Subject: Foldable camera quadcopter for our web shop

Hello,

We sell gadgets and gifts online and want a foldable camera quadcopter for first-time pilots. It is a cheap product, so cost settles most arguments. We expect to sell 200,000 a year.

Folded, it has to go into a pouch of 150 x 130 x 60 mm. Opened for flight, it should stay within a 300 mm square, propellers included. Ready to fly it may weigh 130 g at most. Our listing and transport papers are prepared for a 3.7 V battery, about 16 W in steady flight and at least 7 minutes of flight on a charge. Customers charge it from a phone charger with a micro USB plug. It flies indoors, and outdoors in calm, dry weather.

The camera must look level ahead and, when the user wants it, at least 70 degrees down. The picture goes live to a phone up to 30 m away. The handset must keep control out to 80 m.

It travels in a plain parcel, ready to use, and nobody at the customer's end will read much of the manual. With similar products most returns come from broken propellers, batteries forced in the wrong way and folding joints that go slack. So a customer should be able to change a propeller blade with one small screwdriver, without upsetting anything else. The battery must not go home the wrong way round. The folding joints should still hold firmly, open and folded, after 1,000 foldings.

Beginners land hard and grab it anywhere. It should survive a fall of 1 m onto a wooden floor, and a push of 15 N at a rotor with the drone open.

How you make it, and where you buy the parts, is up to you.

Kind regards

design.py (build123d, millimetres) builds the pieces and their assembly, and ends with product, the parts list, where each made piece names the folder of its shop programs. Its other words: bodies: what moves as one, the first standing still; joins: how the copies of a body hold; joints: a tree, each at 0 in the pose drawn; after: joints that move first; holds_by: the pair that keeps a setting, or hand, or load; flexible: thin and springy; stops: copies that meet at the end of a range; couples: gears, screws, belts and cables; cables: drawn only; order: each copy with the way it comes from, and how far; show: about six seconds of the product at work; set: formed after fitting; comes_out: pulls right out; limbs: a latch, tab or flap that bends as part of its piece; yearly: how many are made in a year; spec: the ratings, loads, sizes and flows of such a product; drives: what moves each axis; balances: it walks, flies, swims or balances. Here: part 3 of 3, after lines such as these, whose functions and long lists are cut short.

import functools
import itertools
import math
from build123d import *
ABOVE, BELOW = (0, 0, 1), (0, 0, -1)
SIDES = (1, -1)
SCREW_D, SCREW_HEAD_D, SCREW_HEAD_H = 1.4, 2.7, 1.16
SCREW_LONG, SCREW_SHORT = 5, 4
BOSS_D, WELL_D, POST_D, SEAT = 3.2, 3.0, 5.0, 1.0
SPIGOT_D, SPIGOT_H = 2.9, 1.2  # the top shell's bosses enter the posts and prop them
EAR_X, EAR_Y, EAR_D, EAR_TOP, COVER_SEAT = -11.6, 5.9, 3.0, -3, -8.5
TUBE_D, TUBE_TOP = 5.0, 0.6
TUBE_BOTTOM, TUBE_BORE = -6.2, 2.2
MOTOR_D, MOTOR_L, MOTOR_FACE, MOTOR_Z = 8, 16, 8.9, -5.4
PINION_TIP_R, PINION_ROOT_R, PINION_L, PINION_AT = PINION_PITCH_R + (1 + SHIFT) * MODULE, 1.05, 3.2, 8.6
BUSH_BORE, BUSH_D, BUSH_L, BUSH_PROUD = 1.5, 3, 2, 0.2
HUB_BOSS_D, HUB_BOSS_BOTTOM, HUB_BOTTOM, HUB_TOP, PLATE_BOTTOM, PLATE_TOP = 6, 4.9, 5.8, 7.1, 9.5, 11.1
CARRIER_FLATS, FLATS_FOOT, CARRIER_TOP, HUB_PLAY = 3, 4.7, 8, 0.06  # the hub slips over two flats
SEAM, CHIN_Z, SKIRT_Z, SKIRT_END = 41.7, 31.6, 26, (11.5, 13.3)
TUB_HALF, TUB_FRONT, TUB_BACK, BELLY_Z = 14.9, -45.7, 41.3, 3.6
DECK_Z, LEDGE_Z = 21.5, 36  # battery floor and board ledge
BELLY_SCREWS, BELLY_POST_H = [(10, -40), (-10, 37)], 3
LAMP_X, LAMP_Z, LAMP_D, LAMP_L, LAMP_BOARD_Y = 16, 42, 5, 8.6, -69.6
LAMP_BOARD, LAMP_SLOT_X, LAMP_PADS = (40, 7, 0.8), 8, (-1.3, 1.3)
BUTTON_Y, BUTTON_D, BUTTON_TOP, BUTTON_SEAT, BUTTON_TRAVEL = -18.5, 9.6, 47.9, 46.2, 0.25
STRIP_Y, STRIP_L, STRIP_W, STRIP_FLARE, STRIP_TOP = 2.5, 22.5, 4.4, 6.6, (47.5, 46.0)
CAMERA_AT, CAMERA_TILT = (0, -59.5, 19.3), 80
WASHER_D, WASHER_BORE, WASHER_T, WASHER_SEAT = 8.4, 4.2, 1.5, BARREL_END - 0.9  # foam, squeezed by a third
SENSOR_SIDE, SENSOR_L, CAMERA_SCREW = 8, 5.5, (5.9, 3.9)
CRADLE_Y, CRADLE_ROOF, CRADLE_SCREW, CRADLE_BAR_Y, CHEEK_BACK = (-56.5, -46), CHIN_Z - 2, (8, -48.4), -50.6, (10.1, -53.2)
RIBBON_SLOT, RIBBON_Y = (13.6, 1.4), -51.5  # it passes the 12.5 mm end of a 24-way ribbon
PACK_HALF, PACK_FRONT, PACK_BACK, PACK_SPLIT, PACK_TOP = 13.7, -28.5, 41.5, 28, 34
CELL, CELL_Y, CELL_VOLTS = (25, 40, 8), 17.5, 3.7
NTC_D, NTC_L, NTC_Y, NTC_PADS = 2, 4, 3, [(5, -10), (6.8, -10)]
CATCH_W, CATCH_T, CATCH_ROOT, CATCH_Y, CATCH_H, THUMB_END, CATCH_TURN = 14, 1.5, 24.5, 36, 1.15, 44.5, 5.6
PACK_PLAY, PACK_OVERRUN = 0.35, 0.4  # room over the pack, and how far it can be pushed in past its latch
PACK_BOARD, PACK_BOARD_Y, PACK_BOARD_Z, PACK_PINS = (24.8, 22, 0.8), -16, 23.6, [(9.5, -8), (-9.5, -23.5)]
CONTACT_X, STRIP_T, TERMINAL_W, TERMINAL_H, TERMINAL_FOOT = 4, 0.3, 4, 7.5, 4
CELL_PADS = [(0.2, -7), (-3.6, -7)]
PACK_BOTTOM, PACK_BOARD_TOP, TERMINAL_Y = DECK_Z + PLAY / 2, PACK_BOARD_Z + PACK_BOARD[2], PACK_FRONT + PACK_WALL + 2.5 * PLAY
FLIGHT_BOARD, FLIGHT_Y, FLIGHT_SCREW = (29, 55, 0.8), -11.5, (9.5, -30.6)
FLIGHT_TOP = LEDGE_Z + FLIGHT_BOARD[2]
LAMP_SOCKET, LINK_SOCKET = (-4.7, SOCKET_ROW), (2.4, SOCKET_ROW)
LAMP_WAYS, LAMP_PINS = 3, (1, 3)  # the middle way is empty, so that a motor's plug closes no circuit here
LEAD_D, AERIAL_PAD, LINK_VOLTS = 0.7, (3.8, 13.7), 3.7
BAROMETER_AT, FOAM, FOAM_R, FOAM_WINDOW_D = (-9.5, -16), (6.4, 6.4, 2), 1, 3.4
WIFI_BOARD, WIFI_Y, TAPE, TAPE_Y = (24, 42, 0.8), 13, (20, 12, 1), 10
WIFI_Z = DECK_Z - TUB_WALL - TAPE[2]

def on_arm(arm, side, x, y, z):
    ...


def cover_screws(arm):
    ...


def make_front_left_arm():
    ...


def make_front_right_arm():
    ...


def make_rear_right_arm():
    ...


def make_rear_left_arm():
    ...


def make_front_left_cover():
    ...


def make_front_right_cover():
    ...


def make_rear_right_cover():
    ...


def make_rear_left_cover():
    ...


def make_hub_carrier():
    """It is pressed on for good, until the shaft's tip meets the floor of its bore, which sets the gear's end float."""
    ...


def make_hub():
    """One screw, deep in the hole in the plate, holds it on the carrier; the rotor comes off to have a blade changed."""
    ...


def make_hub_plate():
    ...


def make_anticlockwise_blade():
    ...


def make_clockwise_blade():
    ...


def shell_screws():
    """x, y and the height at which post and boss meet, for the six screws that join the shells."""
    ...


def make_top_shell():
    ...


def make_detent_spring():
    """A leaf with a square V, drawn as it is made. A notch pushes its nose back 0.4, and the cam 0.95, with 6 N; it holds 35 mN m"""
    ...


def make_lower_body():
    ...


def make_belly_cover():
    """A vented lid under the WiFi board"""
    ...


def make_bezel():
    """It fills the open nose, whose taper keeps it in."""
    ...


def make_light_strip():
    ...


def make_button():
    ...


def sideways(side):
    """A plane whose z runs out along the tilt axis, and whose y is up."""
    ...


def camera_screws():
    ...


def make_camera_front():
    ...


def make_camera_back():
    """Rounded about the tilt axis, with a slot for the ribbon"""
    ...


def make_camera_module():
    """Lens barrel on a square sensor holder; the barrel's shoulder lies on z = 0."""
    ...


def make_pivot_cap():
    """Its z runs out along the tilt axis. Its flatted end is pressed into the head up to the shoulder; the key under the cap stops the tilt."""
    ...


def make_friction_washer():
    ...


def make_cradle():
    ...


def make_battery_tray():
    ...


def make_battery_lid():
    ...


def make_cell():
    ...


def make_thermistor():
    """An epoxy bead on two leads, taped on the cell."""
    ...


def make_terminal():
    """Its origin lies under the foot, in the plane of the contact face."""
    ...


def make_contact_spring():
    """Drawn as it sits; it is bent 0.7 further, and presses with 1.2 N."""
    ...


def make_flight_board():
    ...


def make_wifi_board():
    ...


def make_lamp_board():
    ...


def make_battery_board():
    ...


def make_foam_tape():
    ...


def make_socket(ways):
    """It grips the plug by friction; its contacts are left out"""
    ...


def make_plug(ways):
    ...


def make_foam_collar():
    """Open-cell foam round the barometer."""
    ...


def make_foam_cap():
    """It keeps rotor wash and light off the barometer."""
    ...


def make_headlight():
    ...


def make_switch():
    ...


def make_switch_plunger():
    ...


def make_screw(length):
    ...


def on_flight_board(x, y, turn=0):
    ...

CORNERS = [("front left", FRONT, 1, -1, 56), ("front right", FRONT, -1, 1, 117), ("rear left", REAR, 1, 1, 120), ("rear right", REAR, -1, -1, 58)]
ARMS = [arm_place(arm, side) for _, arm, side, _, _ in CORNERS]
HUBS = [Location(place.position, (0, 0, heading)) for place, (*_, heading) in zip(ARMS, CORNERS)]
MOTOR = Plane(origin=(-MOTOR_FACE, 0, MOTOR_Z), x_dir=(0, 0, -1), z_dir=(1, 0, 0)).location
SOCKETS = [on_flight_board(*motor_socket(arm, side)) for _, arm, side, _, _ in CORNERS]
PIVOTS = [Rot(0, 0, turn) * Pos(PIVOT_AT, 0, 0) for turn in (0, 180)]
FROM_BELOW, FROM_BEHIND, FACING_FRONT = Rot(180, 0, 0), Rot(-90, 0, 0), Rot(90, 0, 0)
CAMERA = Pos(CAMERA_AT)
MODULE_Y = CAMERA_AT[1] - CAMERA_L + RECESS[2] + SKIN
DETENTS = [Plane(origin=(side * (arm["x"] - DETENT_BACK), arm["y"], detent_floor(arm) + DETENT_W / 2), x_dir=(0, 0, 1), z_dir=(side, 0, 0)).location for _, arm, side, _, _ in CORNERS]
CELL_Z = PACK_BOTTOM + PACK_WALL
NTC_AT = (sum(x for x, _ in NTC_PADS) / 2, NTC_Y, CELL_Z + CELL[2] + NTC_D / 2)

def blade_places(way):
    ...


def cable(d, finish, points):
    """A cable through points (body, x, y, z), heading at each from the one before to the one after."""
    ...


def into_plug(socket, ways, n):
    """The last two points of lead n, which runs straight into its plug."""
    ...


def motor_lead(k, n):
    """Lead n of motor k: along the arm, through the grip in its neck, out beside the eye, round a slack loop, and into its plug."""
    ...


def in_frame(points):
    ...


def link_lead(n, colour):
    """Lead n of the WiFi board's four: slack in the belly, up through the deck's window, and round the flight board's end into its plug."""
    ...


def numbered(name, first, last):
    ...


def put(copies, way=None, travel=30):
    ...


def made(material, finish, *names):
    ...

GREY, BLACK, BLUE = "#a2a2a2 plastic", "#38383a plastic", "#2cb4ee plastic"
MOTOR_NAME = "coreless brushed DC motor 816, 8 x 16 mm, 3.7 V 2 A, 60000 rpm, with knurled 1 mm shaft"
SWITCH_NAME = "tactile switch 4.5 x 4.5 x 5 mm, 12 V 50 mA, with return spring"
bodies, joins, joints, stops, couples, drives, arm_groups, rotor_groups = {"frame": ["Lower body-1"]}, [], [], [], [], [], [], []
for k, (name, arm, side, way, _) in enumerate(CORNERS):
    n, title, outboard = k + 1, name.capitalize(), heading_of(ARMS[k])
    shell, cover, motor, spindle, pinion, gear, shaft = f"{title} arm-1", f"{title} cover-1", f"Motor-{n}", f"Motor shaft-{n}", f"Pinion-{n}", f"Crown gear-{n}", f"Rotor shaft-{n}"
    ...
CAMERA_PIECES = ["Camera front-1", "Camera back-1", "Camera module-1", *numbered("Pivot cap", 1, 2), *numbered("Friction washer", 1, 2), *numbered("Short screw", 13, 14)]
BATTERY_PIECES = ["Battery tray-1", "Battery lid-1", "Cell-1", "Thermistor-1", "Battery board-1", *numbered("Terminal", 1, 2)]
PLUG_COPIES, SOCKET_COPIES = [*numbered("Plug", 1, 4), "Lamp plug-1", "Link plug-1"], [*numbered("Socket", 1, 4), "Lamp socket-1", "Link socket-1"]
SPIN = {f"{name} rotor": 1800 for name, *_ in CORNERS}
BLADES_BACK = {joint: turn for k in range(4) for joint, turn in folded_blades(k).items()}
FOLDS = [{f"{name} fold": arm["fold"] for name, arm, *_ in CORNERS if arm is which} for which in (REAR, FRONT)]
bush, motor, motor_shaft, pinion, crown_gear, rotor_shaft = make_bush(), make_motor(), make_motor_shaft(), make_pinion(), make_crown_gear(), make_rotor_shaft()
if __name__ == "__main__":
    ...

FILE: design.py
    hub, hub_plate, clockwise_blade, anticlockwise_blade = make_hub(), make_hub_plate(), make_clockwise_blade(), make_anticlockwise_blade()
    long_screw, short_screw, pivot_cap, friction_washer = make_screw(SCREW_LONG), make_screw(SCREW_SHORT), make_pivot_cap(), make_friction_washer()
    terminal, contact_spring, headlight = make_terminal(), make_contact_spring(), make_headlight()
    detent_spring, hub_carrier, socket, plug = make_detent_spring(), make_hub_carrier(), make_socket(2), make_plug(2)
    assembly = Compound(children=[
        Location() * make_lower_body(),  # Lower body-1
        Location() * make_top_shell(),  # Top shell-1
        Location() * make_belly_cover(),  # Belly cover-1
        Location() * make_bezel(),  # Bezel-1
        Pos(0, STRIP_Y, 0) * make_light_strip(),  # Light strip-1
        Pos(0, BUTTON_Y, 0) * make_button(),  # Button-1
        ARMS[0] * make_front_left_arm(),  # Front left arm-1
        ARMS[1] * make_front_right_arm(),  # Front right arm-1
        ARMS[2] * make_rear_left_arm(),  # Rear left arm-1
        ARMS[3] * make_rear_right_arm(),  # Rear right arm-1
        ARMS[0] * make_front_left_cover(),  # Front left cover-1
        ARMS[1] * make_front_right_cover(),  # Front right cover-1
        ARMS[2] * make_rear_left_cover(),  # Rear left cover-1
        ARMS[3] * make_rear_right_cover(),  # Rear right cover-1
        *[place * detent_spring for place in DETENTS],  # Detent spring
        *[place * Pos(0, 0, z) * bush for place in ARMS for z in (TUBE_TOP + BUSH_PROUD - BUSH_L, TUBE_BOTTOM - BUSH_PROUD)],  # Bush
        *[place * MOTOR * motor for place in ARMS],  # Motor
        *[place * MOTOR * motor_shaft for place in ARMS],  # Motor shaft
        *[place * MOTOR * Pos(0, 0, MOTOR_FACE - PINION_AT) * pinion for place in ARMS],  # Pinion
        *[place * crown_gear for place in ARMS],  # Crown gear
        *[place * rotor_shaft for place in ARMS],  # Rotor shaft
        *[place * hub_carrier for place in HUBS],  # Hub carrier
        *[place * hub for place in HUBS],  # Hub
        *[place * hub_plate for place in HUBS],  # Hub plate
        *[place * clockwise_blade for place in blade_places(-1)],  # Clockwise blade
        *[place * anticlockwise_blade for place in blade_places(1)],  # Anticlockwise blade
        Location() * make_cradle(),  # Cradle-1
        CAMERA * make_camera_front(),  # Camera front-1
        CAMERA * make_camera_back(),  # Camera back-1
        Pos(0, MODULE_Y, CAMERA_AT[2]) * FACING_FRONT * make_camera_module(),  # Camera module-1
        *[CAMERA * sideways(side).location * pivot_cap for side in SIDES],  # Pivot cap
        *[CAMERA * sideways(side).location * Pos(0, 0, WASHER_SEAT) * friction_washer for side in SIDES],  # Friction washer
        Location() * make_battery_tray(),  # Battery tray-1
        Location() * make_battery_lid(),  # Battery lid-1
        Pos(0, CELL_Y, CELL_Z) * make_cell(),  # Cell-1
        Pos(NTC_AT) * FACING_FRONT * make_thermistor(),  # Thermistor-1
        Pos(0, PACK_BOARD_Y, PACK_BOARD_Z) * make_battery_board(),  # Battery board-1
        *[Pos(side * CONTACT_X, TERMINAL_Y, PACK_BOARD_TOP) * terminal for side in SIDES],  # Terminal
        Pos(0, FLIGHT_Y, LEDGE_Z) * make_flight_board(),  # Flight board-1
        *[Pos(side * CONTACT_X, 0, 0) * contact_spring for side in SIDES],  # Contact spring
        *[place * socket for place in SOCKETS],  # Socket
        *[place * plug for place in SOCKETS],  # Plug
        on_flight_board(*LAMP_SOCKET) * make_socket(LAMP_WAYS),  # Lamp socket-1
        on_flight_board(*LAMP_SOCKET) * make_plug(LAMP_WAYS),  # Lamp plug-1
        on_flight_board(*LINK_SOCKET) * make_socket(4),  # Link socket-1
        on_flight_board(*LINK_SOCKET) * make_plug(4),  # Link plug-1
        Pos(0, BUTTON_Y, FLIGHT_TOP) * make_switch(),  # Switch-1
        Pos(0, BUTTON_Y, FLIGHT_TOP) * make_switch_plunger(),  # Switch plunger-1
        Pos(*BAROMETER_AT, FLIGHT_TOP) * make_foam_collar(),  # Foam collar-1
        Pos(*BAROMETER_AT, FLIGHT_TOP + FOAM[2]) * make_foam_cap(),  # Foam cap-1
        Pos(0, TAPE_Y, WIFI_Z) * make_foam_tape(),  # Foam tape-1
        Pos(0, WIFI_Y, WIFI_Z) * Rot(0, 180, 0) * make_wifi_board(),  # WiFi board-1
        Pos(0, LAMP_BOARD_Y + LAMP_BOARD[2], LAMP_Z) * FACING_FRONT * make_lamp_board(),  # Lamp board-1
        *[Pos(side * LAMP_X, LAMP_BOARD_Y, LAMP_Z) * FACING_FRONT * headlight for side in SIDES],  # Headlight
        *[Pos(on_arm(arm, side, x, y, COVER_SEAT - SEAT)) * FROM_BELOW * long_screw for _, arm, side, _, _ in CORNERS for x, y in cover_screws(arm)],  # Long screw
        *[Pos(x, y, z - SPIGOT_H - SEAT) * FROM_BELOW * long_screw for x, y, z in shell_screws()],  # Long screw
        *[Pos(x, y, BELLY_Z + BELLY_POST_H - SEAT) * FROM_BELOW * long_screw for x, y in BELLY_SCREWS],  # Long screw
        *[place * pivot * Pos(0, 0, HUB_TOP - SEAT) * FROM_BELOW * short_screw for place in HUBS for pivot in PIVOTS],  # Short screw
        *[Pos(side * FLIGHT_SCREW[0], FLIGHT_SCREW[1], FLIGHT_TOP) * short_screw for side in SIDES],  # Short screw
        *[Pos(side * CRADLE_SCREW[0], CRADLE_SCREW[1], CHIN_Z - SEAT) * FROM_BELOW * short_screw for side in SIDES],  # Short screw
        *[CAMERA * Pos(x, SEAT, z) * FROM_BEHIND * short_screw for x, z in camera_screws()],  # Short screw
        *[place * Pos(0, 0, CARRIER_TOP + SEAT) * short_screw for place in HUBS],  # Short screw
    ])

product = {
    "name": "Folding camera quadcopter",
    "yearly": 200000,
    "pieces": {
        **made("ABS", GREY, "Lower body", "Belly cover", "Button", "Cradle", "Camera front", "Camera back", "Pivot cap", "Battery tray", "Battery lid",
                  *(f"{name.capitalize()} {piece}" for piece in ("arm", "cover") for name, *_ in CORNERS)),
        "Top shell": {"folder": "top_shell", "material": "ABS", "finish": GREY, "set": True},
        **made("PC", BLUE, "Bezel", "Light strip"),
        **made("ABS", BLACK, "Hub", "Hub plate"),
        **made("PP", "#4a4a4c plastic", "Clockwise blade", "Anticlockwise blade"),
        **made("PA6", "white plastic", "Pinion"),
        **made("acetal (POM)", "white plastic", "Crown gear"),
        **made("acetal (POM)", GREY, "Hub carrier"),
        **made("stainless steel 420", "stainless steel", "Rotor shaft"),
        **made("brass C260", "gold", "Terminal"),
        **made("foam", "black foam", "Foam collar", "Foam cap", "Friction washer"),
        **made("foam", "white foam", "Foam tape"),
        **made("FR4", "green plastic", "Flight board", "WiFi board", "Lamp board", "Battery board"),
        "Contact spring": {"folder": "contact_spring", "material": "phosphor bronze", "finish": "gold", "flexible": True},
        "Detent spring": {"folder": "detent_spring", "material": "stainless spring steel 301", "finish": "stainless steel", "flexible": True},
        "Motor": {"bought": MOTOR_NAME, "material": "steel", "finish": "nickel", "grams": 3.8},
        "Motor shaft": {"bought": MOTOR_NAME, "material": "steel", "finish": "steel", "grams": 0.11},
        "Bush": {"bought": "oil-filled sintered bronze bush 1.5 x 3 x 2", "material": "sintered bronze", "finish": "bronze", "grams": 0.07},
        "Cell": {"bought": "lithium polymer pouch cell 802540, 3.7 V 650 mAh 25C", "finish": "aluminium", "grams": 15.5},
        "Camera module": {"bought": "OV2640 camera module 8 x 8 mm with lens and 24-way ribbon 100 mm, 2.8 V 0.12 W", "finish": "black plastic", "grams": 0.6},
        "Thermistor": {"bought": "NTC thermistor 10k, MF52 bead with insulated leads", "finish": "black plastic", "grams": 0.04},
        "Socket": {"bought": "socket Pico-EZmate 1.2 mm, 2 ways, 2.5 A", "finish": "black plastic", "grams": 0.03},
        "Plug": {"bought": "keyed plug Pico-EZmate 1.2 mm, 2 ways, 2.5 A", "finish": "white plastic", "grams": 0.02},
        "Lamp socket": {"bought": "socket Pico-EZmate 1.2 mm, 3 ways, 2 A", "finish": "black plastic", "grams": 0.04},
        "Lamp plug": {"bought": "keyed plug Pico-EZmate 1.2 mm, 3 ways, 2 A", "finish": "white plastic", "grams": 0.025},

        "Link socket": {"bought": "socket Pico-EZmate 1.2 mm, 4 ways, 2 A", "finish": "black plastic", "grams": 0.05},
        "Link plug": {"bought": "keyed plug Pico-EZmate 1.2 mm, 4 ways, 2 A", "finish": "white plastic", "grams": 0.03},
        "Headlight": {"bought": "white LED 5 mm, 3 V 20 mA", "finish": "white plastic", "grams": 0.25},
        "Switch": {"bought": SWITCH_NAME, "finish": "black plastic", "grams": 0.12},
        "Switch plunger": {"bought": SWITCH_NAME, "finish": "black plastic", "grams": 0.02},
        "Long screw": {"bought": f"TAPPING {SCREW_D}x{SCREW_LONG}"},
        "Short screw": {"bought": f"TAPPING {SCREW_D}x{SCREW_SHORT}"},
    },
    "bodies": {**bodies, "camera": CAMERA_PIECES, "battery": BATTERY_PIECES, "button": ["Button-1", "Switch plunger-1"]},
    "joins": [
        *joins,
        *([cap, "Camera front-1", "press"] for cap in numbered("Pivot cap", 1, 2)), ["Button-1", "Switch plunger-1", "press"],
        # ABS is joined to ABS with solvent cement; the foam pieces come with their own adhesive
        *([washer, "Camera front-1", "glue"] for washer in numbered("Friction washer", 1, 2)), ["Battery lid-1", "Battery tray-1", "glue"],
        ["Camera module-1", "Camera front-1", "glue"], ["Battery board-1", "Battery tray-1", "glue"], ["Top shell-1", "Light strip-1", "stake"],
        ["Cell-1", "Battery tray-1", "glue"], ["Thermistor-1", "Cell-1", "glue"],  # by films of tape
        *([plug, socket, "press"] for plug, socket in zip(PLUG_COPIES, SOCKET_COPIES)),
        *([terminal, "Battery board-1", "solder"] for terminal in numbered("Terminal", 1, 2)),
        *([part, "Flight board-1", "solder"] for part in ("Switch-1", *numbered("Contact spring", 1, 2), *SOCKET_COPIES)),
        *([lamp, "Lamp board-1", "solder"] for lamp in numbered("Headlight", 1, 2)),
        ["Foam collar-1", "Flight board-1", "glue"], ["Foam cap-1", "Foam collar-1", "glue"], ["Foam tape-1", "Lower body-1", "glue"], ["WiFi board-1", "Foam tape-1", "glue"],
    ],
    "joints": [
        *joints,
        {"name": "camera tilt", "type": "hinge", "on": "frame", "moves": "camera", "at": CAMERA_AT, "axis": [1, 0, 0], "range": [0, CAMERA_TILT], "holds_by": ["Friction washer-1", "Cradle-1"]},
        {"name": "button", "type": "slide", "on": "frame", "moves": "button", "at": [0, BUTTON_Y, FLIGHT_TOP], "axis": BELOW, "range": [0, BUTTON_TRAVEL]},
        # the contact springs push the pack back against its latch
        {"name": "battery", "type": "slide", "on": "frame", "moves": "battery", "at": [0, PACK_BACK, PACK_SPLIT], "axis": [0, 1, 0], "range": [-PACK_OVERRUN, PACK_BACK - PACK_FRONT + 2],
         "comes_out": True, "after": {"latch": CATCH_TURN}, "holds_by": ["Battery lid-1", "Top shell-1"]},
    ],
    "stops": [
        *stops,
        *({"joint": "camera tilt", "at": end, "between": ["Pivot cap-1", "Cradle-1"]} for end in (0, CAMERA_TILT)),
        {"joint": "button", "at": BUTTON_TRAVEL, "between": ["Switch plunger-1", "Switch-1"]},
        {"joint": "battery", "at": -PACK_OVERRUN, "between": ["Battery lid-1", "Lower body-1"]},
    ],
    "couples": couples,
    "drives": drives,
    "limbs": [{"name": "latch", "of": "Battery lid-1", "box": [[-CATCH_W / 2 - 0.3, CATCH_ROOT, PACK_TOP - CATCH_T - 0.2], [CATCH_W / 2 + 0.3, THUMB_END + 0.2, PACK_TOP + 1.5]],
               "at": [0, CATCH_ROOT, PACK_TOP - CATCH_T / 2], "axis": [-1, 0, 0], "range": [0, CATCH_TURN]}],
    "balances": True,
    # Rails: cell, 3.7 V, 4.1 A in hover and 8.5 A peak, through the battery board's 10 A fuse and cut-off, the terminals and the contact springs to the flight board.
    #   3.0 V, 60 mA, from the flight board's regulator: controller, radio, inertial sensor, barometer.
    #   3.7 V, 400 mA, from the flight board's step-up converter, which holds it while the motors pull the cell down as far as 2.4 V: WiFi board.
    #   3.3 V, 2.8 V and 1.2 V, from the WiFi board's regulators: WiFi module and camera.
    # Motors: 2 A at full throttle, on the flight board's transistors Q1 to Q4, by a pair of leads through each arm and a keyed plug, with plus on pin 1 of all four.
    #   The mesh reverses the hand: a clockwise rotor has a motor that turns anticlockwise, seen on its shaft's end (white plus, black minus), an anticlockwise rotor a clockwise one (red plus, blue minus).
    #   A blocked one would take 6 A: the controller reads each motor's shunt, holds it to 2.5 A, and stops all four after 0.1 s of that.
    #   It also stops all four once the inertial sensor shows a lean of more than 60 degrees.
    # Headlights: 2 x 15 mA, on Q5, by the lamp pair and its three-way plug. WiFi board: supply, wake and serial lines by four leads and the link plug. Camera: by its ribbon.
    # Thermistor: on the cell, by two leads to the battery board's charger.
    # Aerials: a quarter-wave wire on the flight board, and a sleeve dipole on the WiFi module's coaxial socket; both end free.
    # Button: on a controller input that stops the motors and puts the drone to sleep. Pulling the battery isolates it.
    "cables": [
        *(motor_lead(k, n) for k in range(4) for n in range(2)),
        *(cable(LEAD_D, f"{colour} plastic", in_frame([(x0, LAMP_BOARD_Y + LAMP_BOARD[2], LAMP_Z), (x0, LAMP_BOARD_Y + 6, LAMP_Z), (x0 - 2, -53, 43), (x0 + LAMP_SOCKET[0], -45, 40),
                                                    *into_plug(LAMP_SOCKET, LAMP_WAYS, pin - 1)]))
          for pin, colour, x0 in zip(LAMP_PINS, ("red", "black"), LAMP_PADS)),
        *(link_lead(n, colour) for n, colour in enumerate(("red", "black", "yellow", "white"))),
        cable(0.3, "#c08a30 plastic", [("camera", 0, MODULE_Y + SENSOR_L, CAMERA_AT[2]), ("camera", 0, CAMERA_AT[1] + 7, CAMERA_AT[2]),
                                       *in_frame([(0, -49, 21.5), (0, RIBBON_Y, 28.5), (0, RIBBON_Y, 33.5), (0, -47, 36.5),
                                                  (0, -43, 32.5), (0, -43, 19), (0, -38, 16.5), (0, -14, 17.8), (0, -8, 17.8)])]),
        cable(0.6, "white plastic", in_frame([(*AERIAL_PAD, FLIGHT_TOP), (*AERIAL_PAD, 38.5), (3, AERIAL_PAD[1] + 3, 41), (0, 25, 39.5), (-3, 31, 38), (-10, 32.5, 37.3)])),
        cable(0.8, "black plastic", in_frame([(-6, 30, 15.4), (-6, 30, 13.5), (-6.5, 26.5, 9.5), (-8, 14, 8.5), (-9, -21, 8.5)])),
        *(cable(1, f"{colour} plastic", [("battery", *p) for p in [(x, CELL_Y - CELL[1] / 2, 28), (x, y + 3, 27.9), (x, y + 0.7, 26.5), (x, y, PACK_BOARD_TOP)]])
          for colour, (x, y) in zip(("red", "black"), CELL_PADS)),
        *(cable(0.4, "black plastic", [("battery", *p) for p in [(NTC_AT[0] + side * 0.3, NTC_Y - NTC_L / 2, NTC_AT[2]), (x, y + 5, NTC_AT[2]), (x, y, 27), (x, y, PACK_BOARD_TOP)]])
          for side, (x, y) in zip((-1, 1), NTC_PADS)),
    ],
    "order": [
        *arm_groups,
        {"group": "camera head", "steps": [put("Camera front-1"), put("Camera module-1", (0, 1, 0), 20), put("Camera back-1", (0, 1, 0), 15),
                                           put(numbered("Short screw", 13, 14), (0, 1, 0), 15), put("Friction washer-1", (1, 0, 0), 5), put("Friction washer-2", (-1, 0, 0), 5)]},
        {"group": "camera", "steps": [put("Cradle-1"), put("@camera head", (0, -1, 0), 20), put("Pivot cap-1", (1, 0, 0), 10), put("Pivot cap-2", (-1, 0, 0), 10)]},
        {"group": "flight board", "steps": [put("Flight board-1"), put(["Switch-1", "Switch plunger-1"], ABOVE, 10), put(SOCKET_COPIES, ABOVE, 10), put(numbered("Contact spring", 1, 2), BELOW, 10),
                                            put("Foam collar-1", ABOVE, 10), put("Foam cap-1", ABOVE, 10), put("Button-1", ABOVE, 10)]},
        {"group": "lamps", "steps": [put("Lamp board-1"), put(numbered("Headlight", 1, 2), (0, -1, 0), 10), put("Bezel-1", (0, -1, 0), 12)]},
        {"group": "top", "steps": [put("Light strip-1"), put("Top shell-1", ABOVE, 45)]},
        {"group": "battery board", "steps": [put("Battery board-1"), put(numbered("Terminal", 1, 2), ABOVE, 10)]},
        {"group": "battery", "steps": [put("Battery tray-1"), put("@battery board", ABOVE, 15), put("Cell-1", ABOVE, 15), put("Thermistor-1", ABOVE, 10), put("Battery lid-1", ABOVE, 15)]},
        put("Lower body-1"), put("@camera", BELOW, 32), put(numbered("Short screw", 11, 12), BELOW, 32),
        put("Foam tape-1", BELOW, 20), put("WiFi board-1", BELOW, 20), put("Belly cover-1", BELOW, 10), put(numbered("Long screw", 19, 20), BELOW, 12),
        # each detent spring stands between its ledges and its keeper, and the ramp under the cam pushes it back
        put(numbered("Detent spring", 1, 4), ABOVE, 35), *(put(f"@{name} arm", ABOVE, 45) for name, *_ in reversed(CORNERS)),
        put("@flight board", ABOVE, 20), put(numbered("Short screw", 9, 10), ABOVE, 12), put("@lamps", ABOVE, 15), put(PLUG_COPIES, ABOVE, 10),
        put("@top", ABOVE, 45), put(numbered("Long screw", 13, 18), BELOW, 45),
        *rotor_groups,
        put("@battery", (0, 1, 0), 75),
    ],
    "show": [
        {"move": {"button": BUTTON_TRAVEL}, "seconds": 0.2},
        {"move": {"button": 0}, "light": True, "seconds": 0.2},
        {"move": {**SPIN, "camera tilt": CAMERA_TILT}, "light": True, "seconds": 2.2, "steady": True},
        {"move": {**BLADES_BACK, "camera tilt": 0}, "seconds": 0.6},
        *({"move": folds, "seconds": 0.8} for folds in FOLDS),
        *({"move": dict.fromkeys(moves, 0), "seconds": 0.5} for moves in (*reversed(FOLDS), BLADES_BACK)),
    ],
    "spec": {"grams": 100, "size": [None, None, 54], "volts": CELL_VOLTS, "watts": 16, "run_hours": 0.12},
}
